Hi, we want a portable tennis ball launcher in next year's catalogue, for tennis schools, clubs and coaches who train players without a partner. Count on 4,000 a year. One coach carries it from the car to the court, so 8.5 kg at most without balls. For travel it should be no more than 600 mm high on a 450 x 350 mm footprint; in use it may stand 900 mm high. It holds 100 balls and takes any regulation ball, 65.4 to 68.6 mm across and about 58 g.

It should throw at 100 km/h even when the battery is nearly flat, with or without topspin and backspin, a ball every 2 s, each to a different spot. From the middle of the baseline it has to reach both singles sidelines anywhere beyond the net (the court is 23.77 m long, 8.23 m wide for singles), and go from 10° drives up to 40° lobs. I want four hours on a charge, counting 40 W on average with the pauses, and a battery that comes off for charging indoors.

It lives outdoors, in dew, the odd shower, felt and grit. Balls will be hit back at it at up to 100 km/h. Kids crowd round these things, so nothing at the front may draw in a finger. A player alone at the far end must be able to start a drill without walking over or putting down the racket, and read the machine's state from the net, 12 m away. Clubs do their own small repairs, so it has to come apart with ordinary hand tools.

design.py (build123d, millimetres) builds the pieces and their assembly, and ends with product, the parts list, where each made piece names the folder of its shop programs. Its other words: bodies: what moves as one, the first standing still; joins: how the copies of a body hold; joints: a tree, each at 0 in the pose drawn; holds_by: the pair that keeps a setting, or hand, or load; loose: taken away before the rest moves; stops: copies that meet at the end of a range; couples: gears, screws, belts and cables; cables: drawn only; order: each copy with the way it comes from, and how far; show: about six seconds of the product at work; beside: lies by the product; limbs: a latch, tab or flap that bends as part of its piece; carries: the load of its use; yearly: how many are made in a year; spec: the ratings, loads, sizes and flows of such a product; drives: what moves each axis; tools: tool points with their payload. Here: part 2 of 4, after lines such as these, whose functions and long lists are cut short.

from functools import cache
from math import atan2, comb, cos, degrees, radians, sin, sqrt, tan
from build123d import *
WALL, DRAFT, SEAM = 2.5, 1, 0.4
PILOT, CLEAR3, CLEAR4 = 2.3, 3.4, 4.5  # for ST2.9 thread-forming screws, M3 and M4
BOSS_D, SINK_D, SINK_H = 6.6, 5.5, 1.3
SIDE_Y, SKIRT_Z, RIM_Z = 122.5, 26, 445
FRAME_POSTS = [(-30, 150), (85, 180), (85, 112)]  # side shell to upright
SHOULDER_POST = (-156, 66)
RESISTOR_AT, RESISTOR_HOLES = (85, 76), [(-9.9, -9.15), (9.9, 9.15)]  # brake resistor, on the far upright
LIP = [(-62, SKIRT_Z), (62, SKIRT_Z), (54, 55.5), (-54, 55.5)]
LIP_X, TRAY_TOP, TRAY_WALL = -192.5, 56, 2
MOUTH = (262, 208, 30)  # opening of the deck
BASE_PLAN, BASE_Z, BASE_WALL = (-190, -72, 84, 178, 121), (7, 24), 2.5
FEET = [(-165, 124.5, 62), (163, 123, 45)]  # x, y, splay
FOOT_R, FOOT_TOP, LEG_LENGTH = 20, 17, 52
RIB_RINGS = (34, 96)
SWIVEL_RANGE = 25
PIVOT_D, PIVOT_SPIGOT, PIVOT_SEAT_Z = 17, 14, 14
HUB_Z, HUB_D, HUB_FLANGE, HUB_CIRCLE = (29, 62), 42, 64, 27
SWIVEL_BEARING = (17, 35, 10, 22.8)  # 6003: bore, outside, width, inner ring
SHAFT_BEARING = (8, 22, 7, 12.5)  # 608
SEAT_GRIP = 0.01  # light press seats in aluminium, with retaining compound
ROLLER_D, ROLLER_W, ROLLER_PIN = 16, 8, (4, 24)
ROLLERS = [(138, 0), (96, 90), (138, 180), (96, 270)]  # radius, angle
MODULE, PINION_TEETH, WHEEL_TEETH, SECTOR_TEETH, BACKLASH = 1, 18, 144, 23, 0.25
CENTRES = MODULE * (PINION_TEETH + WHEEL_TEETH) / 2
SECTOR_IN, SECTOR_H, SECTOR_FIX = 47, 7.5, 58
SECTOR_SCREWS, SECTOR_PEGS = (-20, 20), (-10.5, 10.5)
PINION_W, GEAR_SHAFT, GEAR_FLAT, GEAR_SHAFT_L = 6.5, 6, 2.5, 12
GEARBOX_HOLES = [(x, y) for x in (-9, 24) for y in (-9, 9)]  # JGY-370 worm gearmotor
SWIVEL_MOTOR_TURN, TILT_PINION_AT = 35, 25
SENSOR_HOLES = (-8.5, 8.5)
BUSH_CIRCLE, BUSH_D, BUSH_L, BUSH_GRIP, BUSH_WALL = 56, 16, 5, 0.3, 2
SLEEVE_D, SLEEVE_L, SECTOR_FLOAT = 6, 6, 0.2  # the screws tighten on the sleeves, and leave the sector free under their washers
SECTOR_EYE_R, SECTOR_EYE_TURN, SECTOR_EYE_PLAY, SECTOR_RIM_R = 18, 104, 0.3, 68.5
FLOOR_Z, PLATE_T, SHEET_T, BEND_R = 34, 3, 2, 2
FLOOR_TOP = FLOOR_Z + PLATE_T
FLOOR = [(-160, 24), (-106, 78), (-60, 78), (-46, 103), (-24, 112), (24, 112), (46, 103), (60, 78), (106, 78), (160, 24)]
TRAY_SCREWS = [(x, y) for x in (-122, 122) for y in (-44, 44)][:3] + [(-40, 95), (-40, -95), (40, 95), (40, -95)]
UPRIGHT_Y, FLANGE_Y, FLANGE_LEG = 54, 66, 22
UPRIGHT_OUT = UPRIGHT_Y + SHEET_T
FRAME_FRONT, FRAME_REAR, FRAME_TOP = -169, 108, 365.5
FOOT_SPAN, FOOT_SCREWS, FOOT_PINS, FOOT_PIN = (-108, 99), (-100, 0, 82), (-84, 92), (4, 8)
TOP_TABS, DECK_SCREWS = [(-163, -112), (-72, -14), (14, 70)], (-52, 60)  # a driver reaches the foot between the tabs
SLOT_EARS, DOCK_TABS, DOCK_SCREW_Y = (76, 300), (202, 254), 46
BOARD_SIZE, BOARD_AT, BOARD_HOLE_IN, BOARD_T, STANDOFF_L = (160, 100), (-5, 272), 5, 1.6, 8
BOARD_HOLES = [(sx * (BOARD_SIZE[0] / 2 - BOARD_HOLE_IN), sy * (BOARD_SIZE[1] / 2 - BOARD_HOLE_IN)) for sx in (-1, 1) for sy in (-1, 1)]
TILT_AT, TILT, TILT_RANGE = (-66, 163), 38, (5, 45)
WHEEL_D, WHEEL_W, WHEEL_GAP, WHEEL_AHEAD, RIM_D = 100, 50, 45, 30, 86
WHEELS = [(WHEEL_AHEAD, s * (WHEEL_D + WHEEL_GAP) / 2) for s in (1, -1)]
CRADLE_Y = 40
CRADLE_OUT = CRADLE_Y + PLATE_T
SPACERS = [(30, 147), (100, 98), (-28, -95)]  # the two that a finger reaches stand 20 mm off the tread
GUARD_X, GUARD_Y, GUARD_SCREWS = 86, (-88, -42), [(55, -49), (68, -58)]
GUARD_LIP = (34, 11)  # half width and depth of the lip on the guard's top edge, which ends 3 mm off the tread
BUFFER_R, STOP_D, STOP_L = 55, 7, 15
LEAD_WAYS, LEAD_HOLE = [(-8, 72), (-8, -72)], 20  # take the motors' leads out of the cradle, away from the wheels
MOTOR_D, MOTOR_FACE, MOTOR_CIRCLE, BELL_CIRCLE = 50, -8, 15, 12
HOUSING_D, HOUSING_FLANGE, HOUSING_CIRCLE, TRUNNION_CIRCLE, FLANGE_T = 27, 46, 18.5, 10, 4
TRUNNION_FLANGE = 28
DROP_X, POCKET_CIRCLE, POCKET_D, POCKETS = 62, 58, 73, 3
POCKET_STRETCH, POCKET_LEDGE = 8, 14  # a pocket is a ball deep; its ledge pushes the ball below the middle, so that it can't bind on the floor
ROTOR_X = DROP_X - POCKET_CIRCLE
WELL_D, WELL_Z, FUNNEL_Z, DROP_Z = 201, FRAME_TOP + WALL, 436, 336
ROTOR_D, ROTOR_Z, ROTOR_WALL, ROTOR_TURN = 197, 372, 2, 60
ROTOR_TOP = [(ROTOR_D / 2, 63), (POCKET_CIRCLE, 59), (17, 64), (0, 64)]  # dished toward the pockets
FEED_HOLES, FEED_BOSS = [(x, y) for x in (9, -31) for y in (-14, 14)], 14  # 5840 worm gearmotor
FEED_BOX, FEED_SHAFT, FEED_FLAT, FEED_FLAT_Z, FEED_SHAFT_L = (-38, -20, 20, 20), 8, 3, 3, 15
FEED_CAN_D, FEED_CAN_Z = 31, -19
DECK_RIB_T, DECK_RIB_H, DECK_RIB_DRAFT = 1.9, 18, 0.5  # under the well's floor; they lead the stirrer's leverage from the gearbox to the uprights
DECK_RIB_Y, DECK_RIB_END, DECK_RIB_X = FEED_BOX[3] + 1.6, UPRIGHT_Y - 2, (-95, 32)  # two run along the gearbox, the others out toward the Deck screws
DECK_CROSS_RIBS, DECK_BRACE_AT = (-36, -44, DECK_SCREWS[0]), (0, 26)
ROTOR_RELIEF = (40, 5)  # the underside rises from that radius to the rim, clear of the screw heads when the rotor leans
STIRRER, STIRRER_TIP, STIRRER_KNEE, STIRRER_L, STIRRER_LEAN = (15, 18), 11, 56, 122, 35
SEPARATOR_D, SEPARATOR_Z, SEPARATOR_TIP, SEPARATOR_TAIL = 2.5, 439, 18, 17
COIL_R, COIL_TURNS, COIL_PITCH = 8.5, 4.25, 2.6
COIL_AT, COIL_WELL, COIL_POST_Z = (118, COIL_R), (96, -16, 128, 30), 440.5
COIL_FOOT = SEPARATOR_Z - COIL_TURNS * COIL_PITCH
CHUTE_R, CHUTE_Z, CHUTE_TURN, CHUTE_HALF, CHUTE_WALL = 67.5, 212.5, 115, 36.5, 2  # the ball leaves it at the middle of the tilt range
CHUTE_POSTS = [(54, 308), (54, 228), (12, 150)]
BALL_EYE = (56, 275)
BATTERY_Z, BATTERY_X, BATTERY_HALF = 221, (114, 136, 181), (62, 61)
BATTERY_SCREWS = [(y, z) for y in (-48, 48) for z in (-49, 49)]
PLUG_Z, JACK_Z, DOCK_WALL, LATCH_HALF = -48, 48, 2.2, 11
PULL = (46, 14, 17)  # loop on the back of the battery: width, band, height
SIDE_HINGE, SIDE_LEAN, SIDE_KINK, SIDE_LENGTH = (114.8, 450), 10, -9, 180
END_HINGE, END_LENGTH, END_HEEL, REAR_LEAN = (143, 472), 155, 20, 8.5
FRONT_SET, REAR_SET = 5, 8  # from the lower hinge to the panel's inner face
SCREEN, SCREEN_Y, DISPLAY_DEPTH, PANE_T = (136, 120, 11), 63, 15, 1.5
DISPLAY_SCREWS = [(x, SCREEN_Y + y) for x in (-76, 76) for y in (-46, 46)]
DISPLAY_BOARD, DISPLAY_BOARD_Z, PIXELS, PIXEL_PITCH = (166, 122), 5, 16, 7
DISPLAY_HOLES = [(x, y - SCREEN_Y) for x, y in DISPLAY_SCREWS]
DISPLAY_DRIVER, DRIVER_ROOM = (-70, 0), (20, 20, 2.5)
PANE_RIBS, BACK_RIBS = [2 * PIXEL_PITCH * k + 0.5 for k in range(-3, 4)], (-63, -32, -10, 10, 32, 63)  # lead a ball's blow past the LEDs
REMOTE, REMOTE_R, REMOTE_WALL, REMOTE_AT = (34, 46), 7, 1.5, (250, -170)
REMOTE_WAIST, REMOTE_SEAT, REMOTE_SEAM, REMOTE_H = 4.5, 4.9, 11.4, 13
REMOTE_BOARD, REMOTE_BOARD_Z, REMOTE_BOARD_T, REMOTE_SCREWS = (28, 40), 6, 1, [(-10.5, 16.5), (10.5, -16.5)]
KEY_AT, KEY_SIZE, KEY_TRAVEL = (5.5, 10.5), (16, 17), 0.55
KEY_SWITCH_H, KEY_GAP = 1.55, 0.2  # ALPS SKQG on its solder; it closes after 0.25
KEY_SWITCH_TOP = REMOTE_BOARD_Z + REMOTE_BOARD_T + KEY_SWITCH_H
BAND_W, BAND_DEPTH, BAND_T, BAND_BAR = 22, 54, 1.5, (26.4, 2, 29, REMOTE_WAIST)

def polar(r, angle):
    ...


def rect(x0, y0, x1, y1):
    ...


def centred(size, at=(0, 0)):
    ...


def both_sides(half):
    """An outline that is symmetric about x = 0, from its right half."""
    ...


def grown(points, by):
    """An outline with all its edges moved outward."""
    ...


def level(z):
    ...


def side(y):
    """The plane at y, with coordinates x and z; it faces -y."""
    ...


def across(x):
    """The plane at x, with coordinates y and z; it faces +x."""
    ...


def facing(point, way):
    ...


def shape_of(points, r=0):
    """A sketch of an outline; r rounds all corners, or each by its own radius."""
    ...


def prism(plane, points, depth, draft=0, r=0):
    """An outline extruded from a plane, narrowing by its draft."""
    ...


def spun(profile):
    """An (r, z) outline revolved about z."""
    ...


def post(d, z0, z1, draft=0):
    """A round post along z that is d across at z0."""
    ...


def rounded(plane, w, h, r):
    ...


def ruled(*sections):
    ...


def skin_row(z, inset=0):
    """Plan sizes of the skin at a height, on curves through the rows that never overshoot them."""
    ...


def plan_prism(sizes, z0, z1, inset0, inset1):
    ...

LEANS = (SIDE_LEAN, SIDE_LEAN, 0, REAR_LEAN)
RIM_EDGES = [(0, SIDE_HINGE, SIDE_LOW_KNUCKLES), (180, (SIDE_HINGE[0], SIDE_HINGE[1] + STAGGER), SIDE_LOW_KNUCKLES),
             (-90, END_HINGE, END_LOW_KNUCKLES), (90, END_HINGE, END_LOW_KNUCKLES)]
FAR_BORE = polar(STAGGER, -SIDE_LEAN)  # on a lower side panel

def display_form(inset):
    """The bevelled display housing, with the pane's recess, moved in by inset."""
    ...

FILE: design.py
def make_display_housing():
    with BuildPart() as part:
        add(display_form(0))
        add(display_form(2), mode=Mode.SUBTRACT)
        extrude(Pos(0, SCREEN_Y) * rounded(level(8), SCREEN[0] - 7, SCREEN[1] - 7, SCREEN[2] - 3), amount=10, mode=Mode.SUBTRACT)
        half, reach = SCREEN[0] / 2 - 2, DISPLAY_BOARD_Z + BOARD_T + 0.1 - DISPLAY_DEPTH + PANE_T
        add([prism(level(DISPLAY_DEPTH - PANE_T), rect(-half, SCREEN_Y + y - 0.8, half, SCREEN_Y + y + 0.8), reach, 1.5) for y in PANE_RIBS])
        add(Pos(0, SCREEN_Y) * prism(level(DISPLAY_BOARD_Z + BOARD_T), centred(DRIVER_ROOM, DISPLAY_DRIVER), DRIVER_ROOM[2], 3), mode=Mode.SUBTRACT)  # the middle rib clears the driver
        with Locations(*DISPLAY_SCREWS):
            add(post(BOSS_D, DISPLAY_DEPTH - 1.5, DISPLAY_BOARD_Z + BOARD_T, DRAFT))
            add(post(PILOT, DISPLAY_BOARD_Z, DISPLAY_DEPTH - 1.4), mode=Mode.SUBTRACT)
    return part.part


def make_display_pane():
    with BuildPart() as part:
        with BuildSketch():
            RectangleRounded(*SCREEN)
        extrude(amount=PANE_T)
    return part.part


# Base and tray
def legs(inset):
    """The four splayed legs, moved in by inset."""
    leg = prism(level(BASE_Z[0] - (inset > 0)), rect(-LEG_LENGTH, inset - FOOT_R, FOOT_R - inset, FOOT_R - inset), FOOT_TOP - BASE_Z[0] - inset + (inset > 0), 14, [0, FOOT_R - inset - 2, FOOT_R - inset - 2, 0])
    return [Pos(x, s * y) * Rot(0, 0, s * (splay if x > 0 else 180 - splay)) * leg for x, y, splay in FEET for s in (1, -1)]


def base_form(inset):
    low, top = BASE_Z
    return plan_prism(BASE_PLAN, low - (inset > 0), top - inset, inset, inset + 0.6).fuse(*legs(inset))


def make_base():
    low, top = BASE_Z
    under, rib_low = top - BASE_WALL, low + 2
    with BuildPart() as part:
        add(base_form(0))
        add(base_form(BASE_WALL), mode=Mode.SUBTRACT)
        # ribs and rings
        ribs = [Rot(0, 0, a) * prism(level(under + 1), rect(9, -1.1, 230, 1.1), rib_low - under - 1, DRAFT) for a in (0, 90, 180, 270)]
        ribs += [Rot(0, 0, degrees(atan2(s * y, x))) * prism(level(under + 1), rect(9, -1.1, 230, 1.1), rib_low - under - 1, DRAFT) for x, y, _ in FEET for s in (1, -1)]
        inside = plan_prism(BASE_PLAN, low, top, 1.8, 1.8) - post(24, low, PIVOT_SEAT_Z + 0.5)
        add([rib & inside for rib in ribs])
        add([spun([(r - 1.1, under + 1), (r - 0.9, rib_low), (r + 0.9, rib_low), (r + 1.1, under + 1)]) for r in RIB_RINGS])
        add(post(21, under + 1, PIVOT_SEAT_Z, DRAFT))
        with Locations(*[(x, s * y) for x, y, _ in FEET for s in (1, -1)]):
            add(spun([(7, FOOT_TOP - 2), (7, low), (9, low), (9.2, FOOT_TOP - 2)]))  # socket of a push-in foot
        with Locations(*[polar(SECTOR_FIX, a) for a in SECTOR_SCREWS]):
            add(post(BOSS_D, under + 1, top - 9, DRAFT))
        with BuildSketch(level(top)):
            Circle(PIVOT_SPIGOT / 2 + 0.1)
            with Locations(*[polar(SECTOR_FIX, a) for a in SECTOR_SCREWS]):
                Circle(PILOT / 2)
            with Locations(*[polar(SECTOR_FIX, a) for a in SECTOR_PEGS]):
                Circle(2.1)
        extrude(amount=low - top, mode=Mode.SUBTRACT)
    return part.part


def make_tray():
    sizes, top, clear = (skin_row(TRAY_TOP)[0], *skin_row(SKIRT_Z - 4)[1:]), SKIRT_Z + TRAY_WALL, WALL + 0.4
    with BuildPart() as part:
        add(plan_prism(sizes, SKIRT_Z, TRAY_TOP, clear, clear + 0.5))
        add(plan_prism(sizes, top, TRAY_TOP + 1, clear + 2.4, clear + 2.05), mode=Mode.SUBTRACT)
        add(prism(across(-200), [(-64, top), (64, top), (66, TRAY_TOP + 1), (-66, TRAY_TOP + 1)], 30), mode=Mode.SUBTRACT)
        # the lip under the slot
        lip = prism(side(70), [(LIP_X, SKIRT_Z), (LIP_X + 11, SKIRT_Z), (LIP_X + 11, top - 0.2), (LIP_X + 3.2, top - 0.2), (LIP_X + 2.8, 56), (LIP_X + 0.9, 56)], 140)
        add(lip & prism(across(-200), LIP, 30, r=[0, 0, 5, 5]))
        with Locations(*TRAY_SCREWS):
            add(post(BOSS_D + 0.6, top, FLOOR_Z, DRAFT))
            add(post(PILOT, SKIRT_Z, FLOOR_Z), mode=Mode.SUBTRACT)
        # saddles for the roller pins
        with Locations(*[Rot(0, 0, a) * Pos(r, 0) for r, a in ROLLERS]):
            add(prism(level(top), rect(-14.6, -4.3, 14.6, 4.3), FLOOR_Z - top, DRAFT))
            add(prism(level(FLOOR_Z), rect(-ROLLER_PIN[1] / 2 - 0.3, -2.15, ROLLER_PIN[1] / 2 + 0.3, 2.15), -ROLLER_PIN[0], DRAFT), mode=Mode.SUBTRACT)
            add(prism(level(FLOOR_Z), rect(-ROLLER_W / 2 - 0.45, -9, ROLLER_W / 2 + 0.45, 9), SKIRT_Z - FLOOR_Z, DRAFT), mode=Mode.SUBTRACT)
        # openings for the hub and the swivel gears; the arc's ends are the swivel's stops
        reach = SWIVEL_RANGE + 2 + SECTOR_TEETH * 180 / WHEEL_TEETH
        with BuildSketch(level(SKIRT_Z)):
            Circle(CENTRES - 5)
            Polygon((0, 0), polar(200, -reach), polar(200, reach), align=None, mode=Mode.INTERSECT)
            Circle(SECTOR_IN - 3, mode=Mode.SUBTRACT)
            Circle(HUB_D / 2 + 2)
            with Locations((CENTRES, 0)):
                Circle(13)
        extrude(amount=TRAY_WALL, mode=Mode.SUBTRACT)
    return part.part


def hinge_place(heading, hinge, lean):
    return Rot(0, 0, heading) * Pos(0, -hinge[0], hinge[1]) * Rot(90 + lean, 0, 0)


# Lower hinges, lower panels and upper hinges of the near, far, front and rear walls
LOW_HINGES = [hinge_place(heading, hinge, lean) for (heading, hinge, _), lean in zip(RIM_EDGES, LEANS)]
LOW_PANELS = [place * Pos(0, y, z) for place, (y, z) in zip(LOW_HINGES, ((0, 0), (-FAR_BORE[0], -FAR_BORE[1]), (0, FRONT_SET), (0, REAR_SET)))]
TOP_HINGES = [place * Pos(0, SIDE_LENGTH) * Rot(SIDE_KINK, 0, 0) for place in LOW_PANELS[:2]] + [place * Pos(0, END_LENGTH) for place in LOW_PANELS[2:]]


# Swivel bearing
PIVOT_TOP, THREAD_DEPTH = HUB_Z[1] + 0.1, 12
PIVOT_PROFILE = [(PIVOT_SPIGOT / 2 - 0.5, PIVOT_SEAT_Z + 0.3), (PIVOT_SPIGOT / 2, PIVOT_SEAT_Z + 0.8), (PIVOT_SPIGOT / 2, BASE_Z[1]), (14, BASE_Z[1]), (14, 27), (11, 27), (11, HUB_Z[0]),
                 (PIVOT_D / 2, HUB_Z[0]), (PIVOT_D / 2, PIVOT_TOP - 0.5), (PIVOT_D / 2 - 0.5, PIVOT_TOP)]
HUB_PROFILE = [(HUB_D / 2 - 0.5, HUB_Z[0]), (HUB_D / 2, HUB_Z[0] + 0.5), (HUB_D / 2, FLOOR_TOP), (HUB_FLANGE / 2, FLOOR_TOP), (HUB_FLANGE / 2, FLOOR_TOP + 6), (HUB_D / 2, FLOOR_TOP + 6),
               (HUB_D / 2, HUB_Z[1] - 0.5), (HUB_D / 2 - 0.5, HUB_Z[1])]
HUB_SEAT, HUB_BORE = (SWIVEL_BEARING[1] - SEAT_GRIP) / 2, 15.5
HUB_INSIDE = [(HUB_SEAT + 0.5, HUB_Z[1]), (HUB_SEAT, HUB_Z[1] - 0.5), (HUB_SEAT, HUB_Z[1] - SWIVEL_BEARING[2]), (HUB_BORE, HUB_Z[1] - SWIVEL_BEARING[2]),
              (HUB_BORE, HUB_Z[0] + SWIVEL_BEARING[2]), (HUB_SEAT, HUB_Z[0] + SWIVEL_BEARING[2]), (HUB_SEAT, HUB_Z[0] + 0.5), (HUB_SEAT + 0.5, HUB_Z[0])]
HUB_HOLES = [polar(HUB_CIRCLE, a) for a in (45, 135, 225, 315)]


def tapped_hole(d, pitch, depth):
    """A blind thread down from z = 0, with the rest of its drilled hole."""
    core, drilled = (d - pitch) / 2, depth + 3 * pitch
    return spun([(0, 0), (d / 2, 0), (d / 2, -depth), (core, -depth), (core, -drilled), (0, -drilled - 0.6 * core)])


def make_pivot():
    with BuildPart() as part:
        with BuildSketch(Plane.XZ):
            Polygon((0, PIVOT_PROFILE[0][1]), *PIVOT_PROFILE, (0, PIVOT_TOP), align=None)
        revolve(axis=Axis.Z)
        add([Pos(0, 0, PIVOT_TOP) * tapped_hole(6, 1, THREAD_DEPTH), Pos(0, 0, PIVOT_PROFILE[0][1]) * Rot(180, 0, 0) * tapped_hole(6, 1, THREAD_DEPTH)], mode=Mode.SUBTRACT)
    return part.part


def make_hub():
    with BuildPart() as part:
        with BuildSketch(Plane.XZ):
            Polygon(*HUB_PROFILE, *HUB_INSIDE, align=None)
        revolve(axis=Axis.Z)
        with Locations(*HUB_HOLES):
            Hole(2, depth=100)  # M4
    return part.part


def make_roller():
    with BuildPart() as part:
        with BuildSketch(Plane.XZ):
            r, w, bore = ROLLER_D / 2, ROLLER_W / 2, ROLLER_PIN[0] / 2 + 0.1
            Polygon((bore, -w), (bore + 1.8, -w), (bore + 2, -1.2), (r - 2.2, -1.2), (r - 2, -w), (r - 0.1, -w), (r, 0),
                    (r - 0.1, w), (r - 2, w), (r - 2.2, 1.2), (bore + 2, 1.2), (bore + 1.8, w), (bore, w), align=None)
        revolve(axis=Axis.Z)
    return part.part


# Gears
def tooth_flanks(teeth, angle):
    """Points up one involute flank and down the other, for a tooth centred on angle."""
    pitch = MODULE * teeth / 2
    base, root, tip = pitch * cos(radians(20)), pitch - 1.25 * MODULE, pitch + MODULE
    involute = lambda r: degrees(sqrt((r / base) ** 2 - 1) - atan2(sqrt(r * r - base * base), base))
    half = lambda r: 90 / teeth - degrees(BACKLASH / 4 / pitch) + involute(pitch) - involute(max(r, base))
    start = max(root, base)
    radii = [root] * (root < base) + [start + (tip - start) * k / 2 for k in range(3)]
    return [polar(r, angle - half(r)) for r in radii], [polar(r, angle + half(r)) for r in reversed(radii)]


def draw_teeth(teeth, angles, closed):
    flanks = [flank for angle in angles for flank in tooth_flanks(teeth, angle)]
    for k, points in enumerate(flanks):
        ThreePointArc(*points[-3:] if k % 2 == 0 else points[:3])
        if len(points) > 3:
            Line(*points[:2] if k % 2 == 0 else points[2:])
        if closed or k + 1 < len(flanks):
            Line(points[-1], flanks[(k + 1) % len(flanks)][0])
    return flanks[0][0], flanks[-1][-1]


def flatted(d, flat):
    """Section of a shaft with a flat toward +x."""
    with BuildSketch() as sketch:
        Circle(d / 2)
        with Locations((flat + d / 2, 0)):
            Rectangle(d, d, mode=Mode.SUBTRACT)
    return sketch.sketch


def pinion_section():
    with BuildSketch() as sketch:
        with BuildLine():
            draw_teeth(PINION_TEETH, [360 / PINION_TEETH * (k + 0.5) for k in range(PINION_TEETH)], True)
        make_face()
    return sketch.sketch


DRIVE_BORE = flatted(GEAR_SHAFT + 0.05, GEAR_FLAT + 0.02)  # the flat drives; retaining compound keeps a pinion on


def make_pinion():
    with BuildPart() as part:
        extrude(pinion_section(), amount=PINION_W)
        extrude(DRIVE_BORE, amount=PINION_W, mode=Mode.SUBTRACT)
    return part.part


SECTOR_HALF = SECTOR_TEETH * 180 / WHEEL_TEETH
SECTOR_ANGLES = [360 / WHEEL_TEETH * (k - SECTOR_TEETH // 2) for k in range(SECTOR_TEETH)]
BUSHES = [polar(BUSH_CIRCLE, a) for a in SECTOR_SCREWS]
SECTOR_EYE, SECTOR_LEAD_IN = TRUNNION_FLANGE + SECTOR_EYE_PLAY, 0.6


def make_sector():
    with BuildPart() as part:
        with BuildSketch():
            with BuildLine():
                first, last = draw_teeth(WHEEL_TEETH, SECTOR_ANGLES, False)
                Line(last, polar(SECTOR_IN, SECTOR_HALF))
                ThreePointArc(polar(SECTOR_IN, SECTOR_HALF), (SECTOR_IN, 0), polar(SECTOR_IN, -SECTOR_HALF))
                Line(polar(SECTOR_IN, -SECTOR_HALF), first)
            make_face()
        extrude(amount=SECTOR_H)
        half = SECTOR_HALF - 2.4
        pocket = spun([(SECTOR_IN + 2.2, WALL), (68.6, WALL), (68.8, SECTOR_H), (SECTOR_IN + 2, SECTOR_H)])
        add(pocket & prism(level(SECTOR_H), [(0, 0), polar(90, -half), polar(90, half)], WALL - SECTOR_H, 2), mode=Mode.SUBTRACT)
        with Locations((SECTOR_FIX, 0)):
            add(spun([(3.04, WALL), (4.7, WALL), (4.6, SECTOR_H), (3.1, SECTOR_H)]))  # socket of the home magnet
        with Locations(*[polar(SECTOR_FIX, a) for a in SECTOR_PEGS]):
            add(post(4, 0, -2, 3))
        with Locations(*[polar(SECTOR_FIX, a) for a in SECTOR_SCREWS]):
            Hole(CLEAR3 / 2, depth=10)
    return part.part


def make_tilt_sector():
    socket, socket_top = BUSH_D - BUSH_GRIP, SLEEVE_L - SECTOR_FLOAT
    with BuildPart() as part:
        with BuildSketch():
            with BuildLine():
                first, last = draw_teeth(WHEEL_TEETH, SECTOR_ANGLES, False)
                eye = ThreePointArc(polar(SECTOR_EYE_R, SECTOR_EYE_TURN), (-SECTOR_EYE_R, 0), polar(SECTOR_EYE_R, -SECTOR_EYE_TURN))
                Line(last, eye @ 0)
                Line(eye @ 1, first)
            make_face()
        extrude(amount=SECTOR_H)
        with BuildSketch(Plane.XZ):
            add(shape_of([(0, WALL), (SECTOR_RIM_R, WALL), (SECTOR_RIM_R + 0.1, SECTOR_H), (0, SECTOR_H)], [0, WALL / 2, 0, 0]))
        revolve(axis=Axis.Z, mode=Mode.SUBTRACT)
        with Locations(*BUSHES):
            add(post(socket + 2 * BUSH_WALL, 0, socket_top, DRAFT))
        fillet(part.edges(Select.NEW).filter_by_position(Axis.Z, WALL, WALL), 1)
        with Locations(*BUSHES):
            add(post(socket, 0, socket_top, -DRAFT / 2), mode=Mode.SUBTRACT)
        chamfer(part.edges(Select.LAST).filter_by_position(Axis.Z, socket_top, socket_top), SECTOR_LEAD_IN)
        with Locations((SECTOR_FIX, 0)):
            add(post(9.5, 0, SECTOR_H, DRAFT))  # socket of the home magnet
        fillet(part.edges(Select.NEW).filter_by_position(Axis.Z, WALL, WALL), 1)
        with Locations((SECTOR_FIX, 0)):
            add(post(6.08, WALL, SECTOR_H, -DRAFT / 2), mode=Mode.SUBTRACT)
        Hole(SECTOR_EYE / 2, depth=WALL)
        chamfer(part.edges(Select.LAST).sort_by(Axis.Z)[0], SECTOR_LEAD_IN)
    return part.part


# Sheet metal. A web lies on z = 0; holes are (x, y, d), or (x, y, d, "tap") if they are drilled and tapped.
# A flange is (start, end, way, outline, holes): bent up or down along an edge of the web, its outline and holes measured along that edge and from the web's far face.
def plate(outline, r, holes, windows=()):
    with BuildSketch() as sketch:
        add(shape_of(outline, r))
        for x, y, d, *_ in holes:
            with Locations((x, y)):
                Circle(d / 2, mode=Mode.SUBTRACT)
        for window in windows:
            add(window, mode=Mode.SUBTRACT)
    return sketch.sketch


def bent_flange(start, end, way, outline, holes):
    along, corner = Vector(end) - Vector(start), BEND_R + SHEET_T
    with BuildPart() as part:
        with BuildSketch(Plane.YZ):
            with Locations((0, corner)):
                Circle(corner)
                Circle(BEND_R, mode=Mode.SUBTRACT)
            add(shape_of(rect(-corner, 0, 0, corner)), mode=Mode.INTERSECT)
        extrude(amount=along.length)
        extrude(side(-BEND_R) * plate(outline, [3 * (h > corner + 8) for _, h in outline], holes), amount=SHEET_T)
    return Plane(start, x_dir=along, z_dir=(0, 0, 1)) * (part.part if way > 0 else part.part.mirror(level(SHEET_T / 2)))


def on(place, points):
    return [tuple((place * Pos(*p)).position)[:2] for p in points]


def gearmotor_holes(gears, turn, home):
    """Holes for a worm gearmotor and its home sensor, in a plate in which the sector's axis lies at gears."""
    motor, sensor = gears * Pos(CENTRES, 0) * Rot(0, 0, turn), gears * Rot(0, 0, home) * Pos(SECTOR_FIX, 0)
    return ([(*on(motor, [(0, 0)])[0], 9)] + [(x, y, CLEAR3) for x, y in on(motor, GEARBOX_HOLES)]
            + [(x, y, 3, "tap") for x, y in on(sensor, [(0, y) for y in SENSOR_HOLES])])


CLINCH_4, CLINCH_3 = 5.4, 4.2
FLOOR_OUTLINE = FLOOR + [(x, -y) for x, y in reversed(FLOOR)]
FLOOR_HOLES = ([(0, 0, HUB_D + 0.2)] + [(x, y, CLEAR4) for x, y in HUB_HOLES] + [(x, y, CLEAR3 + 0.4) for x, y in TRAY_SCREWS]
               + [(x, s * FLANGE_Y, CLINCH_4) for x in FOOT_SCREWS for s in (1, -1)] + [(x, s * FLANGE_Y, FOOT_PIN[0]) for x in FOOT_PINS for s in (1, -1)]
               + gearmotor_holes(Location(), SWIVEL_MOTOR_TURN, -SWIVEL_RANGE))


def floor_section():
    windows = [Rot(0, 0, a) * Pos(r, 0) * shape_of(rect(-5.5, -9.5, 5.5, 9.5), 2) for r, a in ROLLERS]
    windows += [shape_of(rect(-110, -42, -48, 42), 10), shape_of([(84, -44), (108, -34), (112, -14), (96, -18)], 4)]
    return plate(FLOOR_OUTLINE, 8, FLOOR_HOLES, windows)


def make_floor_plate():
    with BuildPart() as part:
        extrude(floor_section(), amount=PLATE_T)
    return part.part


def housing_holes(x, y):
    return [(x, y, HOUSING_D + 0.2)] + [(x + u, y + v, CLEAR3) for u, v in (polar(HOUSING_CIRCLE, a) for a in (0, 120, 240))]


# An upright's web has the machine's x and z as its x and y
BEND = BEND_R + SHEET_T
WEB = (FRAME_FRONT + BEND + 2, FLOOR_TOP + BEND + 2, FRAME_REAR - BEND - 2, FRAME_TOP - BEND - 2)
GROMMET_HOLE = 22
# Ways for cables; the near upright has only the first. Those of the wheels lie between the tilt axis and the cradle's ways, so that tilting hardly changes the leads' span
CROSS_WAY, UPPER_WAY, LOWER_WAY, BATTERY_WAY = WAYS = [(-126, 338), (-45, 197), (-79, 125), (85, 146)]


def upright_flanges(out):
    """Foot, three tabs on top, two for the slot surround and two for the dock; out is the side of the web that faces outward."""
    leg, hole, tab = FLANGE_LEG, FLANGE_Y - UPRIGHT_Y, 9
    foot, top, front, rear = WEB[1] - 2, WEB[3] + 2, WEB[0] - 2, WEB[2] + 2
    (x0, x1), top_holes = FOOT_SPAN, [(x, CLINCH_4) for x in DECK_SCREWS] + [(SHOULDER_POST[0], PILOT)]
    # The foot's two pin holes are drilled after bending, in a jig that takes the web by its face and its bearing hole
    return ([((x0, foot), (x1, foot), out, rect(0, BEND, x1 - x0, leg), [(x - x0, hole, CLEAR4 + 0.5) for x in FOOT_SCREWS] + [(x - x0, hole, FOOT_PIN[0], "jig") for x in FOOT_PINS])]
            + [((b, top), (a, top), out, rect(0, BEND, b - a, leg - 2), [(b - x, hole, d) for x, d in top_holes if a < x < b]) for a, b in TOP_TABS]
            + [((front, z + tab), (front, z - tab), out, rect(0, BEND, 2 * tab, leg - 4), [(tab, hole, PILOT)]) for z in SLOT_EARS]
            + [((rear, z - tab), (rear, z + tab), -out, rect(0, BEND, 2 * tab, 16), [(tab, UPRIGHT_OUT - DOCK_SCREW_Y, PILOT)]) for z in DOCK_TABS])


def upright_holes(out):
    holes = housing_holes(*TILT_AT) + [(x, z, PILOT) for x, z in FRAME_POSTS] + [(x, z, CLEAR3 + 0.4) for x, z in CHUTE_POSTS]
    if out > 0:
        eye = [(*BALL_EYE, 8)] + [(BALL_EYE[0], BALL_EYE[1] + y, 3, "tap") for y in SENSOR_HOLES]
        return holes + eye + [(*CROSS_WAY, GROMMET_HOLE)] + gearmotor_holes(Pos(*TILT_AT) * Rot(0, 0, 180 - TILT_PINION_AT), TILT_PINION_AT - 90, TILT_PINION_AT - TILT_RANGE[0])
    return (holes + [(*way, GROMMET_HOLE) for way in WAYS] + [(BOARD_AT[0] + x, BOARD_AT[1] + y, CLINCH_3) for x, y in BOARD_HOLES]
            + [(RESISTOR_AT[0] + x, RESISTOR_AT[1] - y, 3, "tap") for x, y in RESISTOR_HOLES])


def upright_section(out):
    front, foot, rear, top = WEB
    low = rect(-112, 62, 66, 124) if out > 0 else [(-112, 62), (62, 62), (62, 124), (-50, 124), (-66, 100), (-112, 100)]
    windows = [shape_of(rect(-66, 240, 34, 340), 14), shape_of(rect(-146, 246, -94, 314), 14), shape_of(low, 12), shape_of(rect(-18, 166, 62, 214), 14)]
    if out < 0:  # the tilt buffer runs in this arc and stops at its ends
        with BuildSketch() as slot:
            SlotArc(CenterArc(TILT_AT, BUFFER_R, 180 - TILT_RANGE[1] - 0.5, TILT_RANGE[1] - TILT_RANGE[0] + 1, mode=Mode.PRIVATE), 11.6)
        windows.append(slot.sketch)
    with BuildSketch() as sketch:
        add(plate([(front, 62), (-120, foot), (rear, foot), (rear, 335), (82, top), (front, top)], [3, 8, 4, 8, 4, 0], upright_holes(out), windows))
        for a, b, *_ in upright_flanges(out):
            inward = Vector(a[1] - b[1], b[0] - a[0]).normalized() * 3
            add(shape_of([a, b, (b[0] + inward.X, b[1] + inward.Y), (a[0] + inward.X, a[1] + inward.Y)]))
    return sketch.sketch


def upright(out):
    with BuildPart() as part:
        extrude(upright_section(out), amount=SHEET_T)
        add([bent_flange(*flange) for flange in upright_flanges(out)])
    return part.part


def make_near_upright():
    return upright(1)


def make_far_upright():
    return upright(-1)


# Launcher
CRADLE_OUTLINE = [(-39, -104), (38, -104), (78, -64), (78, 44), (110, 100), (28, 160), (-24, 88), (-20, 10), (-20, -55), (-39, -80)]
TRUNNION_HOLES = [polar(TRUNNION_CIRCLE, a) for a in (60, 180, 300)]
MOTOR_HOLES = [polar(MOTOR_CIRCLE, a) for a in (45, 135, 225, 315)]
BELL_HOLES = [polar(BELL_CIRCLE, a) for a in (45, 135, 225, 315)]
CRADLE_HOLES = [(0, 0, 8.2)] + [(x, y, CLEAR3) for x, y in TRUNNION_HOLES + GUARD_SCREWS] + [(x, y, CLEAR4) for x, y in SPACERS]
BEARING_PLATE_HOLES = CRADLE_HOLES + [hole for wheel in WHEELS for hole in housing_holes(*wheel)] + [(x, y, 3, "tap") for x, y in BUSHES]
MOTOR_PLATE_HOLES = (CRADLE_HOLES + [(BUFFER_R, 0, CLEAR4)] + [(x, y, LEAD_HOLE) for x, y in LEAD_WAYS]
                     + [hole for x, y in WHEELS for hole in [(x, y, 12.2)] + [(x + u, y + v, CLEAR4) for u, v in MOTOR_HOLES]])


def cradle_section(holes):
    return plate(CRADLE_OUTLINE, 8, holes, [shape_of(rect(21, -38, 42, 38), 8), shape_of([(62, 48), (94, 96), (31, 140), (5, 104), (62, 104)], [4, 5, 5, 3, 6])])


def make_bearing_plate():
    with BuildPart() as part:
        extrude(cradle_section(BEARING_PLATE_HOLES), amount=PLATE_T)
    return part.part


def make_motor_plate():
    with BuildPart() as part:
        extrude(cradle_section(MOTOR_PLATE_HOLES), amount=PLATE_T)
    return part.part


def guard_flanges():
    (low, high), half = GUARD_Y, CRADLE_Y - BEND
    leg = [(0, BEND), (high - low, BEND), (high - low, 37), (32, 37), (0, 11)]
    holes = [(y - low, GUARD_X - x, CLINCH_3) for x, y in GUARD_SCREWS]
    flip = lambda points: [(high - low - p[0], *p[1:]) for p in points]
    top, (lip, depth) = high - BEND, GUARD_LIP
    return [((low, -half), (high, -half), 1, leg, holes), ((high, half), (low, half), 1, flip(leg), flip(holes)),
            ((top, -lip), (top, lip), 1, rect(0, BEND, 2 * lip, depth), [])]


def guard_section():
    (low, high), half = GUARD_Y, CRADLE_Y - BEND
    top, lip = high - BEND, GUARD_LIP[0]  # beside the lip, the web is cut back to free the bends
    return plate([(low, -half), (top - 2, -half), (top - 2, -lip), (top, -lip), (top, lip), (top - 2, lip), (top - 2, half), (low, half)], 0, [])


def make_guard():
    with BuildPart() as part:
        extrude(guard_section(), amount=SHEET_T)
        add([bent_flange(*flange) for flange in guard_flanges()])
    return part.part


JOURNAL = SHAFT_BEARING[0] / 2
TRUNNION_SHOULDER = UPRIGHT_Y - CRADLE_OUT - 0.1

TRUNNION_PROFILE = [(3.6, -2.5), (4, -2.1), (4, 0), (TRUNNION_FLANGE / 2, 0), (TRUNNION_FLANGE / 2, FLANGE_T), (6, FLANGE_T), (6, TRUNNION_SHOULDER), (JOURNAL, TRUNNION_SHOULDER), (JOURNAL, 17.5), (JOURNAL - 0.5, 18)]
HOUSING_PROFILE = [(HOUSING_D / 2 - 0.4, -SHEET_T), (HOUSING_D / 2, 0.4 - SHEET_T), (HOUSING_D / 2, 0), (HOUSING_FLANGE / 2, 0), (HOUSING_FLANGE / 2, FLANGE_T), (HOUSING_D / 2, FLANGE_T), (HOUSING_D / 2, 6.5), (HOUSING_D / 2 - 0.5, 7)]
HOUSING_SEAT = (SHAFT_BEARING[1] - SEAT_GRIP) / 2
HOUSING_INSIDE = [(9.25, 7), (9.25, SHAFT_BEARING[2] - SHEET_T), (HOUSING_SEAT, SHAFT_BEARING[2] - SHEET_T), (HOUSING_SEAT, 0.4 - SHEET_T), (HOUSING_SEAT + 0.4, -SHEET_T)]
HOUSING_HOLES = [(x, y) for x, y, _ in housing_holes(0, 0)[1:]]


def make_trunnion():
    with BuildPart() as part:
        with BuildSketch(Plane.XZ):
            Polygon((0, TRUNNION_PROFILE[0][1]), *TRUNNION_PROFILE, (0, TRUNNION_PROFILE[-1][1]), align=None)
        revolve(axis=Axis.Z)
        with Locations(*TRUNNION_HOLES):
            Hole(1.5, depth=20)  # M3
    return part.part


def make_bearing_housing():
    with BuildPart() as part:
        with BuildSketch(Plane.XZ):
            Polygon(*HOUSING_PROFILE, *HOUSING_INSIDE, align=None)
        revolve(axis=Axis.Z)
        with Locations(*HOUSING_HOLES):
            Hole(1.5, depth=20)  # M3
    return part.part


# A wheel's rim is turned all over, true to its bore, and its tread is trued on the rim. The wheel is then balanced to G 6.3 (2 g mm),
# by weights glued inside the rim's two ends; they differ from wheel to wheel and aren't drawn
WEB_T, RIM_WALL, RIM_FILLET, TREAD_EDGE = 3, 2.5, 1, 3
RIM_PARTING, RIM_BORE = MOTOR_FACE - WEB_T / 2, SHAFT_BEARING[0] + 0.02
COOLING_CIRCLE, COOLING_D, COOLING_HOLES = 31, 11, 8


def make_wheel_rim():
    face, back, end, outer, inner = MOTOR_FACE, MOTOR_FACE - WEB_T, WHEEL_W / 2, RIM_D / 2, RIM_D / 2 - RIM_WALL
    with BuildPart() as part:
        with BuildSketch(Plane.XZ):
            add(shape_of([(outer, -end), (outer, end), (inner, end), (inner, face), (RIM_BORE / 2, face), (RIM_BORE / 2, back), (inner, back), (inner, -end)], [0, 0, 0, RIM_FILLET, 0, 0, RIM_FILLET, 0]))
        revolve(axis=Axis.Z)
        with Locations(*BELL_HOLES):
            Hole(CLEAR3 / 2, depth=30)
        with PolarLocations(COOLING_CIRCLE, COOLING_HOLES):
            Hole(COOLING_D / 2, depth=30)
    return part.part


def make_tread(stock=0):
    r, end = WHEEL_D / 2 + stock, WHEEL_W / 2
    with BuildPart() as part:
        with BuildSketch(Plane.XZ):
            add(shape_of(rect(RIM_D / 2, -end, r, end), [0, TREAD_EDGE, TREAD_EDGE, 0]))
        revolve(axis=Axis.Z)
    return part.part


# Feeder and chute
FUNNEL_TOP = RIM_Z - WALL


def funnel(inset):
    """The room for the balls in the deck, or the same moved out by inset."""
    well = lambda z, d: Pos(ROTOR_X, 0) * rounded(level(z), d + 2 * inset, d + 2 * inset, d / 2 + inset - 1)
    mouth = rounded(level(FUNNEL_TOP - inset), MOUTH[0] + 2 * inset, MOUTH[1] + 2 * inset, MOUTH[2] + inset)
    return ruled(well(WELL_Z - inset, WELL_D), well(FUNNEL_Z - inset, WELL_D + 1.6), mouth)


def coil_well(inset):
    """The recess in the funnel for the separator's coil, or the same moved out by inset."""
    return prism(level(FUNNEL_TOP), grown(rect(*COIL_WELL), 0.3 + inset), COIL_FOOT - SEPARATOR_D / 2 - inset - FUNNEL_TOP, DRAFT, 3 + inset)


def deck_rib(start, end):
    """A rib under the well's floor, between two points of its plan."""
    run = Vector(end) - Vector(start)
    return prism(Plane((*start, FRAME_TOP), x_dir=run, z_dir=(0, 0, 1)), rect(0, -DECK_RIB_T / 2, run.length, DECK_RIB_T / 2), -DECK_RIB_H, DECK_RIB_DRAFT)


def deck_ribs():
    """A frame round the feed gearmotor, arched over its can; the long ribs run out toward the front, past the motor's lead."""
    (front, rear), (x, y), screw, low = DECK_RIB_X, DECK_BRACE_AT, DECK_SCREWS[1], FRAME_TOP - DECK_RIB_H
    with BuildPart() as part:
        add([deck_rib((at, -DECK_RIB_END), (at, DECK_RIB_END)) for at in DECK_CROSS_RIBS])
        for s in (1, -1):
            add(deck_rib((front, s * DECK_RIB_Y), (rear, s * DECK_RIB_Y)))
            add(deck_rib((screw, s * POCKET_D / 2), (screw, s * DECK_RIB_END)))
            add(deck_rib((x, s * DECK_RIB_Y), (x, s * (y + DECK_RIB_T))))
            add(deck_rib((x, s * y), (screw, s * (DECK_RIB_END - DECK_RIB_T))))
        add(across(front) * Pos(0, FRAME_TOP + FEED_CAN_Z) * post(FEED_CAN_D + 2, 0, rear - front), mode=Mode.SUBTRACT)
        add(prism(side(DECK_RIB_END), [(front, FRAME_TOP - WALL), (front, low), (DECK_CROSS_RIBS[-1] - 10, low)], 2 * DECK_RIB_END), mode=Mode.SUBTRACT)
    return part.part


def make_deck():
    floor = COIL_FOOT - SEPARATOR_D / 2
    with BuildPart() as part:
        add([funnel(WALL), coil_well(WALL)])
        extrude(rounded(level(FUNNEL_TOP - WALL), MOUTH[0] + 2 * WALL, MOUTH[1] + 2 * WALL, MOUTH[2] + WALL), amount=WALL)
        add([funnel(0), coil_well(0)], mode=Mode.SUBTRACT)
        with Locations((DROP_X, 0)):
            add(spun([(36, FRAME_TOP), (37.6, DROP_Z), (39.4, DROP_Z), (39.8, FRAME_TOP)]))
        add(prism(level(DROP_Z), rect(10, -30, ROTOR_X + FEED_BOX[2] + 4, 30), FRAME_TOP - DROP_Z, DRAFT), mode=Mode.SUBTRACT)  # the collar is open toward the gearbox
        add(deck_ribs())
        with Locations((DROP_X, 0)):
            add(spun([(0, DROP_Z), (37.8, DROP_Z), (37.3, WELL_Z - 1), (38, WELL_Z), (0, WELL_Z)]), mode=Mode.SUBTRACT)
        with Locations(COIL_AT):  # the separator's arbor, and the rib that holds its tail against the wall
            add(post(BOSS_D + 0.6, floor, COIL_POST_Z, DRAFT))
            add([Rot(0, 0, a) * prism(level(floor), rect(-6.95, -0.8, 6.95, 0.8), COIL_POST_Z - floor, DRAFT) for a in (45, -45)])
            add(post(PILOT, COIL_POST_Z - 10, COIL_POST_Z), mode=Mode.SUBTRACT)
            add(prism(level(floor), rect(COIL_R - 4.2, COIL_R + 2, COIL_R - SEPARATOR_D / 2 - 0.1, SEPARATOR_TAIL + 2), 4, DRAFT))
        with BuildSketch(level(FRAME_TOP)):
            with Locations((ROTOR_X, 0)):
                Circle(FEED_BOSS / 2 + 0.1)
            with Locations(*[(ROTOR_X + x, y) for x, y in FEED_HOLES]):
                Circle(CLEAR4 / 2)
            with Locations(*[(x, s * FLANGE_Y) for x in DECK_SCREWS for s in (1, -1)]):
                Circle(CLEAR4 / 2 + 0.25)
        extrude(amount=WALL, mode=Mode.SUBTRACT)
    return part.part


ROTOR_HEX, ROTOR_HUB_L = 14, 15
ROTOR_SEAT, ROTOR_H = FRAME_TOP + FEED_FLAT_Z + ROTOR_HUB_L - ROTOR_Z, ROTOR_TOP[-1][1]
FEED_BORE = flatted(FEED_SHAFT + 0.05, FEED_FLAT + 0.02)


def hexagon(flats):
    with BuildSketch() as sketch:
        RegularPolygon(flats / 2, 6, major_radius=False, rotation=30)
        fillet(sketch.vertices(), 0.8)
    return sketch.sketch


def make_rotor_hub():
    """Spreads the torque of the shaft's narrow flat over six faces of the plastic rotor."""
    with BuildPart() as part:
        extrude(hexagon(ROTOR_HEX), amount=ROTOR_HUB_L)
        extrude(FEED_BORE, amount=ROTOR_HUB_L, mode=Mode.SUBTRACT)
    return part.part


def rotor_below(depth):
    """All that lies that far under the rotor's dished top."""
    return spun([(0, 0), (ROTOR_D / 2, 0), *[(r, z - depth) for r, z in ROTOR_TOP]])


def rotor_relief():
    """The shallow cone that is taken off the rotor's underside."""
    start, rise = ROTOR_RELIEF
    return spun([(start, 0), (ROTOR_D / 2, 0), (ROTOR_D / 2, rise)])


def ball_pocket(by):
    """A pocket of the rotor, or the same moved out: round at the floor, and longer along its way above the ledge."""
    d, drop = POCKET_D + 2 * by, 0.4 * by
    rows = [(0, d - 1.8, 0.2), (POCKET_LEDGE - drop, d - 1.4, 0.2), (POCKET_LEDGE + 5 - drop, d, POCKET_STRETCH), (ROTOR_H + 1, d + 1, POCKET_STRETCH)]
    sections = []
    for z, width, stretch in rows:
        with BuildSketch(level(z)) as section:
            SlotCenterToCenter(stretch, width, rotation=90)
        sections.append(section.sketch)
    return ruled(*sections)


def stirrer_socket(by, bottom):
    return prism(level(ROTOR_H), grown(centred(STIRRER), 0.55 + by), bottom - ROTOR_H, 0.5, 1 + by)


def make_rotor():
    with BuildPart() as part:
        add(rotor_below(0))
        add(rotor_below(ROTOR_WALL + 0.4), mode=Mode.SUBTRACT)
        add(stirrer_socket(ROTOR_WALL + 0.4, ROTOR_SEAT))
        extrude(level(ROTOR_SEAT) * hexagon(ROTOR_HEX + 5.6), amount=-ROTOR_SEAT, taper=0.5)
        for k in range(POCKETS):
            rib = prism(level(ROTOR_H - 2), rect(4, -1.5, POCKET_CIRCLE - POCKET_D / 2 + 1.5, 1.5), 2 - ROTOR_H, 0.5)
            add(Rot(0, 0, 360 / POCKETS * k) * (((Pos(POCKET_CIRCLE, 0) * ball_pocket(ROTOR_WALL)) & rotor_below(1)) + rib))
        with PolarLocations(POCKET_CIRCLE, POCKETS):
            add(ball_pocket(0), mode=Mode.SUBTRACT)
        add(rotor_relief(), mode=Mode.SUBTRACT)
        extrude(hexagon(ROTOR_HEX + 0.45), amount=ROTOR_SEAT, taper=0.5, mode=Mode.SUBTRACT)
        add([post(CLEAR4, ROTOR_SEAT, ROTOR_SEAT + WALL), stirrer_socket(0, ROTOR_SEAT + WALL)], mode=Mode.SUBTRACT)
    return part.part


def stirrer_outline(inset):
    """The stirrer from its side: an upright shank, and a leaning finger that tapers."""
    root, tip, (u, v) = STIRRER[0] / 2 - inset, STIRRER_TIP / 2 - 0.8 * inset, polar(1, 90 - STIRRER_LEAN)
    x, z, mitre = (STIRRER_L - inset) * u, STIRRER_KNEE + (STIRRER_L - inset) * v, root * tan(radians(STIRRER_LEAN / 2))
    corners = [(-root, inset), (root, inset), (root, STIRRER_KNEE - mitre), (x + tip * v, z - tip * u), (x - tip * v, z + tip * u), (-root, STIRRER_KNEE + mitre)]
    return shape_of(corners, [1.5, 1.5, 15, 0.9 * tip, 0.9 * tip, 15 + 2 * root])


def make_stirrer():
    half, top = STIRRER[1] / 2, STIRRER_KNEE + STIRRER_L
    with BuildPart() as part:
        extrude(side(0) * stirrer_outline(0), amount=half, both=True, taper=0.6)
        add(prism(across(-20), both_sides([(half, 0), (half, STIRRER_KNEE + 20), (STIRRER_TIP / 2 - 1, top)]), 120), mode=Mode.INTERSECT)
        for s in (1, -1):
            extrude(side(s * half) * stirrer_outline(3.8), amount=s * (half - 2.2), taper=DRAFT, mode=Mode.SUBTRACT)
    return part.part


def make_separator():
    """A torsion spring whose long leg lies just over the rotor, above the drop hole: the next ball rides over it, and one that is half in a pocket swings it aside."""
    rise = COIL_TURNS * COIL_PITCH
    with BuildPart() as part:
        add(make_ring(2 * COIL_R + SEPARATOR_D, 2 * COIL_R - SEPARATOR_D, -SEPARATOR_D / 2, rise + SEPARATOR_D / 2))  # the coils
        add(facing((COIL_R, 0, 0), (0, 1, 0)) * post(SEPARATOR_D - 0.02, 0, SEPARATOR_TAIL))
        add(facing((0, -COIL_R, rise), (-1, 0, 0)) * post(SEPARATOR_D - 0.02, 0, COIL_AT[0] - SEPARATOR_TIP))
    return part.part


def trough(inner, outer):
    """Half of the chute between two offsets from the ball's side: a straight drop, then a bend toward the wheels."""
    r, lip = CHUTE_HALF + 2, 18
    with BuildSketch(Plane((DROP_X, 2, CHUTE_Z))) as section:
        Circle(r + outer)
        add(shape_of(rect(-lip, -r - outer, 0, 0)))
        if inner is not None:
            Circle(r + inner, mode=Mode.SUBTRACT)
            add(shape_of(rect(-r, -r - inner, 0, 0)), mode=Mode.SUBTRACT)
        add(shape_of(rect(-lip, -2 * r, 2 * r, -2 - 0.1)), mode=Mode.INTERSECT)
    with BuildPart() as part:
        extrude(section.sketch, amount=DROP_Z - 2 - CHUTE_Z)
        bend = Axis((DROP_X - CHUTE_R, 0, CHUTE_Z), (0, 1, 0))
        revolve(section.sketch, bend, CHUTE_TURN)
        # draft on both ends
        add(prism(across(DROP_X - 50), [(0, DROP_Z - 2), (-50, DROP_Z - 2.9), (-50, DROP_Z), (0, DROP_Z)], 100), mode=Mode.SUBTRACT)
        add(prism(across(DROP_X - 50), [(0, CHUTE_Z), (-50, CHUTE_Z + 0.9), (-50, CHUTE_Z - 2), (0, CHUTE_Z - 2)], 100).rotate(bend, CHUTE_TURN), mode=Mode.SUBTRACT)
    return part.part


@cache
def make_near_chute():
    with BuildPart() as part:
        add(trough(0, CHUTE_WALL))
        with Locations(*[side(0) * Pos(x, z) for x, z in CHUTE_POSTS]):
            add(post(BOSS_D + 0.6, CHUTE_HALF + 1, UPRIGHT_Y, DRAFT))
            add(post(PILOT + 0.1, UPRIGHT_Y, CHUTE_HALF - 1, 0.6), mode=Mode.SUBTRACT)
        add(side(0) * Pos(*BALL_EYE) * post(9, CHUTE_HALF - 1, UPRIGHT_Y), mode=Mode.SUBTRACT)
    return part.part


def make_far_chute():
    with BuildPart() as part:
        add(mirror(make_near_chute(), Plane.XZ, mode=Mode.PRIVATE))
    return part.part


# Battery. Its frame has z toward the rear, from the joint between lid and case
LID_DEPTH, CASE_DEPTH, DOCK_DEPTH = BATTERY_X[1] - BATTERY_X[0], BATTERY_X[2] - BATTERY_X[1], BATTERY_X[1] - FRAME_REAR
PLUG_SIZE, PLUG_NOSE, PLUG_FLANGE, CASE_BOSS_Z = (16, 8.4), (13.8, 6.2, 7), (34, 16, 4), 33
PLUG_HOLES = [(-12.5, 0), (12.5, 0)]  # XT60E panel connector


def plug_opening():
    with BuildSketch() as sketch:
        with Locations((0, PLUG_Z)):
            Rectangle(PLUG_SIZE[0] + 0.4, PLUG_SIZE[1] + 0.4)
            with Locations(*PLUG_HOLES):
                Circle(1.5)
    return sketch.sketch


def battery_outline(by_x, by_y):
    x, y = BATTERY_HALF[0] + by_x, BATTERY_HALF[1] + by_y
    return rect(-x, -y, x, y)


def case_form(inset):
    with BuildPart() as part:
        extrude(level(-(inset > 0)) * shape_of(battery_outline(-1 - inset, -1.5 - inset), 13 - inset), amount=CASE_DEPTH - inset + (inset > 0), taper=DRAFT)
        fillet(part.faces().sort_by(Axis.Z)[-1].edges(), 10 - inset)
    return part.part


def pull_opening(reach):
    """The room for two fingers in the battery's loop, which widens downward."""
    half = PULL[0] / 2 - 2.6
    ends = [side(y) * shape_of(rect(-half - by, CASE_DEPTH, half + by, CASE_DEPTH + PULL[2] - 2.6 + by), [0, 0, 3.5, 3.5]) for y, by in ((PULL[1] / 2, 0), (-reach, 0.012 * (reach + PULL[1] / 2)))]
    return ruled(*ends)


def make_battery_case():
    with BuildPart() as part:
        add(case_form(0))
        add(case_form(2.2), mode=Mode.SUBTRACT)
        with Locations(*BATTERY_SCREWS):
            add(post(BOSS_D, CASE_DEPTH - 1.5, CASE_BOSS_Z, DRAFT))
            add(post(PILOT, CASE_BOSS_Z, CASE_BOSS_Z + 8.5), mode=Mode.SUBTRACT)
        with Locations((0, JACK_Z - 4)):
            Hole(4.1, depth=60)  # charging socket
        add(prism(level(CASE_DEPTH), centred(PULL[:2]), PULL[2], DRAFT))
        fillet(part.faces().sort_by(Axis.Z)[-1].edges().filter_by(Axis.Y), 6)
        add(pull_opening(PULL[1]), mode=Mode.SUBTRACT)
    return part.part


def battery_wells():
    well = spun([(0, -LID_DEPTH - 1), (3.9, -LID_DEPTH - 1), (3.1, CASE_BOSS_Z - WALL), (1.7, CASE_BOSS_Z - WALL), (1.7, CASE_BOSS_Z + 1), (0, CASE_BOSS_Z + 1)])
    return [Pos(x, y) * well for x, y in BATTERY_SCREWS]


def make_battery_lid():
    with BuildPart() as part:
        add(prism(Plane.XY, battery_outline(0, 0), -LID_DEPTH, DRAFT, 14))
        add(prism(Plane.XY, battery_outline(-WALL, -WALL), WALL - LID_DEPTH, DRAFT, 14 - WALL), mode=Mode.SUBTRACT)
        with Locations(*BATTERY_SCREWS):
            add(post(11.4, WALL - LID_DEPTH, CASE_BOSS_Z, 0.8))
        add(battery_wells(), mode=Mode.SUBTRACT)
        extrude(level(-LID_DEPTH) * plug_opening(), amount=WALL, mode=Mode.SUBTRACT)
    return part.part


# The latch lies under the battery, next to the plug: an arm between two slits, whose barb rises behind the lid, and whose tab is pressed down
LATCH_Y, BARB, LATCH_WINDOW, LATCH_KNEE, LATCH_TAB = -BATTERY_HALF[1] - 0.4, 1.7, 4.5, 11, (10, 16)
LATCH = [(LATCH_Y - 0.3, -DOCK_DEPTH), (LATCH_Y - DOCK_WALL - 0.2, -DOCK_DEPTH), (LATCH_Y - DOCK_WALL - 0.6, LATCH_KNEE - 1), (LATCH_Y - LATCH_TAB[0] - 2, LATCH_KNEE + LATCH_TAB[1] - 1.4),
         (LATCH_Y - LATCH_TAB[0], LATCH_KNEE + LATCH_TAB[1]), (LATCH_Y - 0.4, LATCH_KNEE), (LATCH_Y - 0.2, 7), (LATCH_Y + BARB, 1.4), (LATCH_Y + BARB, 0.3), (LATCH_Y, 0.3)]


def latch_slits():
    return [prism(side(LATCH_Y + 2), [(s * LATCH_HALF, 0), (s * (LATCH_HALF + 0.4), -22), (s * (LATCH_HALF + 3.6), -22), (s * (LATCH_HALF + 4), 0)], 5) for s in (1, -1)]


def make_dock():
    with BuildPart() as part:
        add(prism(Plane.XY, battery_outline(0.4 + DOCK_WALL, 0.4 + DOCK_WALL), -DOCK_DEPTH, DRAFT, 14.4 + DOCK_WALL))
        add(prism(Plane.XY, battery_outline(0.4, 0.4), WALL - DOCK_DEPTH, DRAFT, 14.4), mode=Mode.SUBTRACT)
        with Locations((-30, 0), (30, 0)):
            add(prism(level(WALL - DOCK_DEPTH), rect(-1, -45, 1, 45), DOCK_DEPTH - WALL - LID_DEPTH, 3))  # ribs that the battery stops on
            rail = BATTERY_HALF[1] + 0.1  # rails above and below keep it from tilting
            add([prism(across(-1.5), [(s * rail, 0), (s * (rail - 0.45), WALL - DOCK_DEPTH), (s * (rail + 0.8), WALL - DOCK_DEPTH), (s * (rail + 0.8), 0)], 3) for s in (1, -1)])
        window = [LATCH[0], (LATCH_Y + LATCH_WINDOW, -DOCK_DEPTH), (LATCH_Y + BARB, 0.3), LATCH[-1]]  # under the barb
        add(prism(across(-LATCH_HALF), window, 2 * LATCH_HALF), mode=Mode.SUBTRACT)
        add(prism(across(-LATCH_HALF), LATCH, 2 * LATCH_HALF))
        add(latch_slits(), mode=Mode.SUBTRACT)
        with BuildSketch(level(-DOCK_DEPTH)):
            add(plug_opening())
            with Locations(*[(s * DOCK_SCREW_Y, z - BATTERY_Z) for z in DOCK_TABS for s in (1, -1)]):
                Circle(CLEAR3 / 2 + 0.3)
        extrude(amount=WALL, mode=Mode.SUBTRACT)
    return part.part


# Wrist remote. Its frame has z out of the face and y along the band
def remote_hollow(inset):
    return prism(level(REMOTE_SEAM), grown(centred(REMOTE), -inset - 0.1), inset - REMOTE_SEAM, 2, REMOTE_R - inset)


def make_remote_case():
    y0, z0, y1, z1 = BAND_BAR
    with BuildPart() as part:
        add(prism(level(REMOTE_WAIST), centred(REMOTE), REMOTE_SEAM - REMOTE_WAIST, DRAFT, REMOTE_R))
        add(prism(level(REMOTE_WAIST), centred(REMOTE), -REMOTE_WAIST, 7, REMOTE_R))
        with BuildSketch(level(z0)):  # the two eyes for the band
            RectangleRounded(BAND_W + 4.6, 2 * y1, 2)
            with Locations((0, y0 - 1.2), (0, 1.2 - y0)):
                Rectangle(BAND_W + 0.6, 2.4, mode=Mode.SUBTRACT)
        extrude(amount=z1 - z0)
        add(remote_hollow(REMOTE_WALL), mode=Mode.SUBTRACT)
        with Locations(*[(-x, y) for x, y in REMOTE_SCREWS]):
            add(post(2.6, REMOTE_WALL, REMOTE_BOARD_Z, 2))
        with Locations(*REMOTE_SCREWS):
            add(post(7.2, REMOTE_WALL, REMOTE_BOARD_Z, 2))
            add([post(4.8, 0, REMOTE_SEAT, DRAFT), post(2.5, 0, REMOTE_BOARD_Z)], mode=Mode.SUBTRACT)
    return part.part


def make_remote_face():
    board = REMOTE_BOARD_Z + REMOTE_BOARD_T
    with BuildPart() as part:
        add(prism(level(REMOTE_SEAM), grown(centred(REMOTE), -0.1), REMOTE_H - REMOTE_SEAM, 3, REMOTE_R))
        chamfer(part.faces().sort_by(Axis.Z)[-1].edges(), 0.6)
        add(prism(level(REMOTE_SEAM), centred(KEY_SIZE, KEY_AT), 2, r=3), mode=Mode.SUBTRACT)
        add(prism(level(REMOTE_H), centred((9.5, KEY_SIZE[1]), (-9, KEY_AT[1])), -0.5, 30, 2), mode=Mode.SUBTRACT)  # thumb dish
        add(Pos(-3, -1) * post(1.4, REMOTE_SEAM, REMOTE_H), mode=Mode.SUBTRACT)  # microphone
        with Locations(*REMOTE_SCREWS):
            add(post(4.8, REMOTE_SEAM, board, DRAFT))
            add(post(1.7, board, REMOTE_SEAM + 0.5), mode=Mode.SUBTRACT)
    return part.part


def make_remote_key():
    with BuildPart() as part:
        add(prism(level(REMOTE_SEAM), grown(centred(KEY_SIZE, KEY_AT), -0.3), 1.8, 3, 2.7))
        add(prism(level(REMOTE_SEAM), grown(centred(KEY_SIZE, KEY_AT), 1), -0.8, r=4))
        add(Pos(*KEY_AT) * post(4, REMOTE_SEAM, KEY_SWITCH_TOP + KEY_GAP, 10))  # plunger, just over the switch's stem
        with Locations(*[(KEY_AT[0], KEY_AT[1] + s * 7.5) for s in (1, -1)]):
            add(post(2.4, REMOTE_SEAM, REMOTE_BOARD_Z + REMOTE_BOARD_T + KEY_TRAVEL, 2))  # legs that stop on the board
    return part.part


def make_band():
    y0, z0, y1, _ = BAND_BAR
    with BuildPart() as part:
        with BuildSketch(across(-BAND_W / 2)):
            with BuildLine(mode=Mode.PRIVATE):
                wrist = ThreePointArc((y1, z0 - 1), (0, -BAND_DEPTH), (-y1, z0 - 1))
            SlotArc(wrist, BAND_T)
            for s in (1, -1):
                bar = [(s * y, z) for y, z in rect(*BAND_BAR)]
                add(shape_of(grown(bar, BAND_T), BAND_T))
                add(shape_of(bar), mode=Mode.SUBTRACT)
        extrude(amount=BAND_W)
    return part.part


# Circuit boards, varnished on both faces but for the sockets, the microphone and the key's switch
def circuit_board(size, holes, thickness=BOARD_T, hole_d=3.2):
    with BuildPart() as part:
        with BuildSketch():
            RectangleRounded(*size, 3)
            for hole in holes:
                with Locations(hole):
                    Circle(hole_d / 2, mode=Mode.SUBTRACT)
        extrude(amount=thickness)
    return part.part


def make_main_board():
    return circuit_board(BOARD_SIZE, BOARD_HOLES)


def make_display_board():
    return circuit_board(DISPLAY_BOARD, DISPLAY_HOLES)


def make_remote_board():
    return circuit_board(REMOTE_BOARD, REMOTE_SCREWS, REMOTE_BOARD_T, 2.5)


# Bought parts
WAVE_T = 0.5  # DIN 137 wave washers, which keep the clamp on the plastic deck
BUTTON_HEADS = {2.5: (4.7, 1.4, 1.5), 3: (5.7, 1.65, 2), 4: (7.6, 2.2, 2.5), 6: (10.5, 3.3, 4)}  # ISO 7380: head, height, key


def make_button_screw(d, length):
    head, high, key = BUTTON_HEADS[d]
    with BuildPart() as part:
        with BuildSketch(Plane.XZ):
            with BuildLine():
                Polyline((0.21 * head, high), (0, high), (0, -length), (0.39 * d, -length), (d / 2, 0.12 * d - length), (d / 2, 0), (head / 2, 0), (head / 2, 0.15 * high))
                RadiusArc((head / 2, 0.15 * high), (0.21 * head, high), -0.6 * head)
            make_face()
        revolve(axis=Axis.Z)
        with BuildSketch(level(high)):
            RegularPolygon(key / 2, 6, major_radius=False)
        extrude(amount=-0.6 * high, mode=Mode.SUBTRACT)
    return part.part


def tapping_screw(head, length):
    with BuildPart() as part:
        add(spun([(0, -length), (0.3, -length), (head[0][0], 1.6 * head[0][0] - length), *head, (0, head[-1][1])]))
        with BuildSketch(level(head[-1][1])):
            Rectangle(2.6, 0.6)
            Rectangle(0.6, 2.6)
        extrude(amount=-1, mode=Mode.SUBTRACT)
    return part.part


def make_pan_screw():
    return tapping_screw([(1.45, 0), (2.75, 0), (2.75, 1.4), (1.8, 2.4)], 9.5)


def make_small_screw():
    return tapping_screw([(1.1, 0), (2.1, 0), (2.1, 1.05), (1.4, 1.8)], 6.5)


def make_sunk_screw():
    return tapping_screw([(1.45, -SINK_H), (SINK_D / 2, 0)], 13)
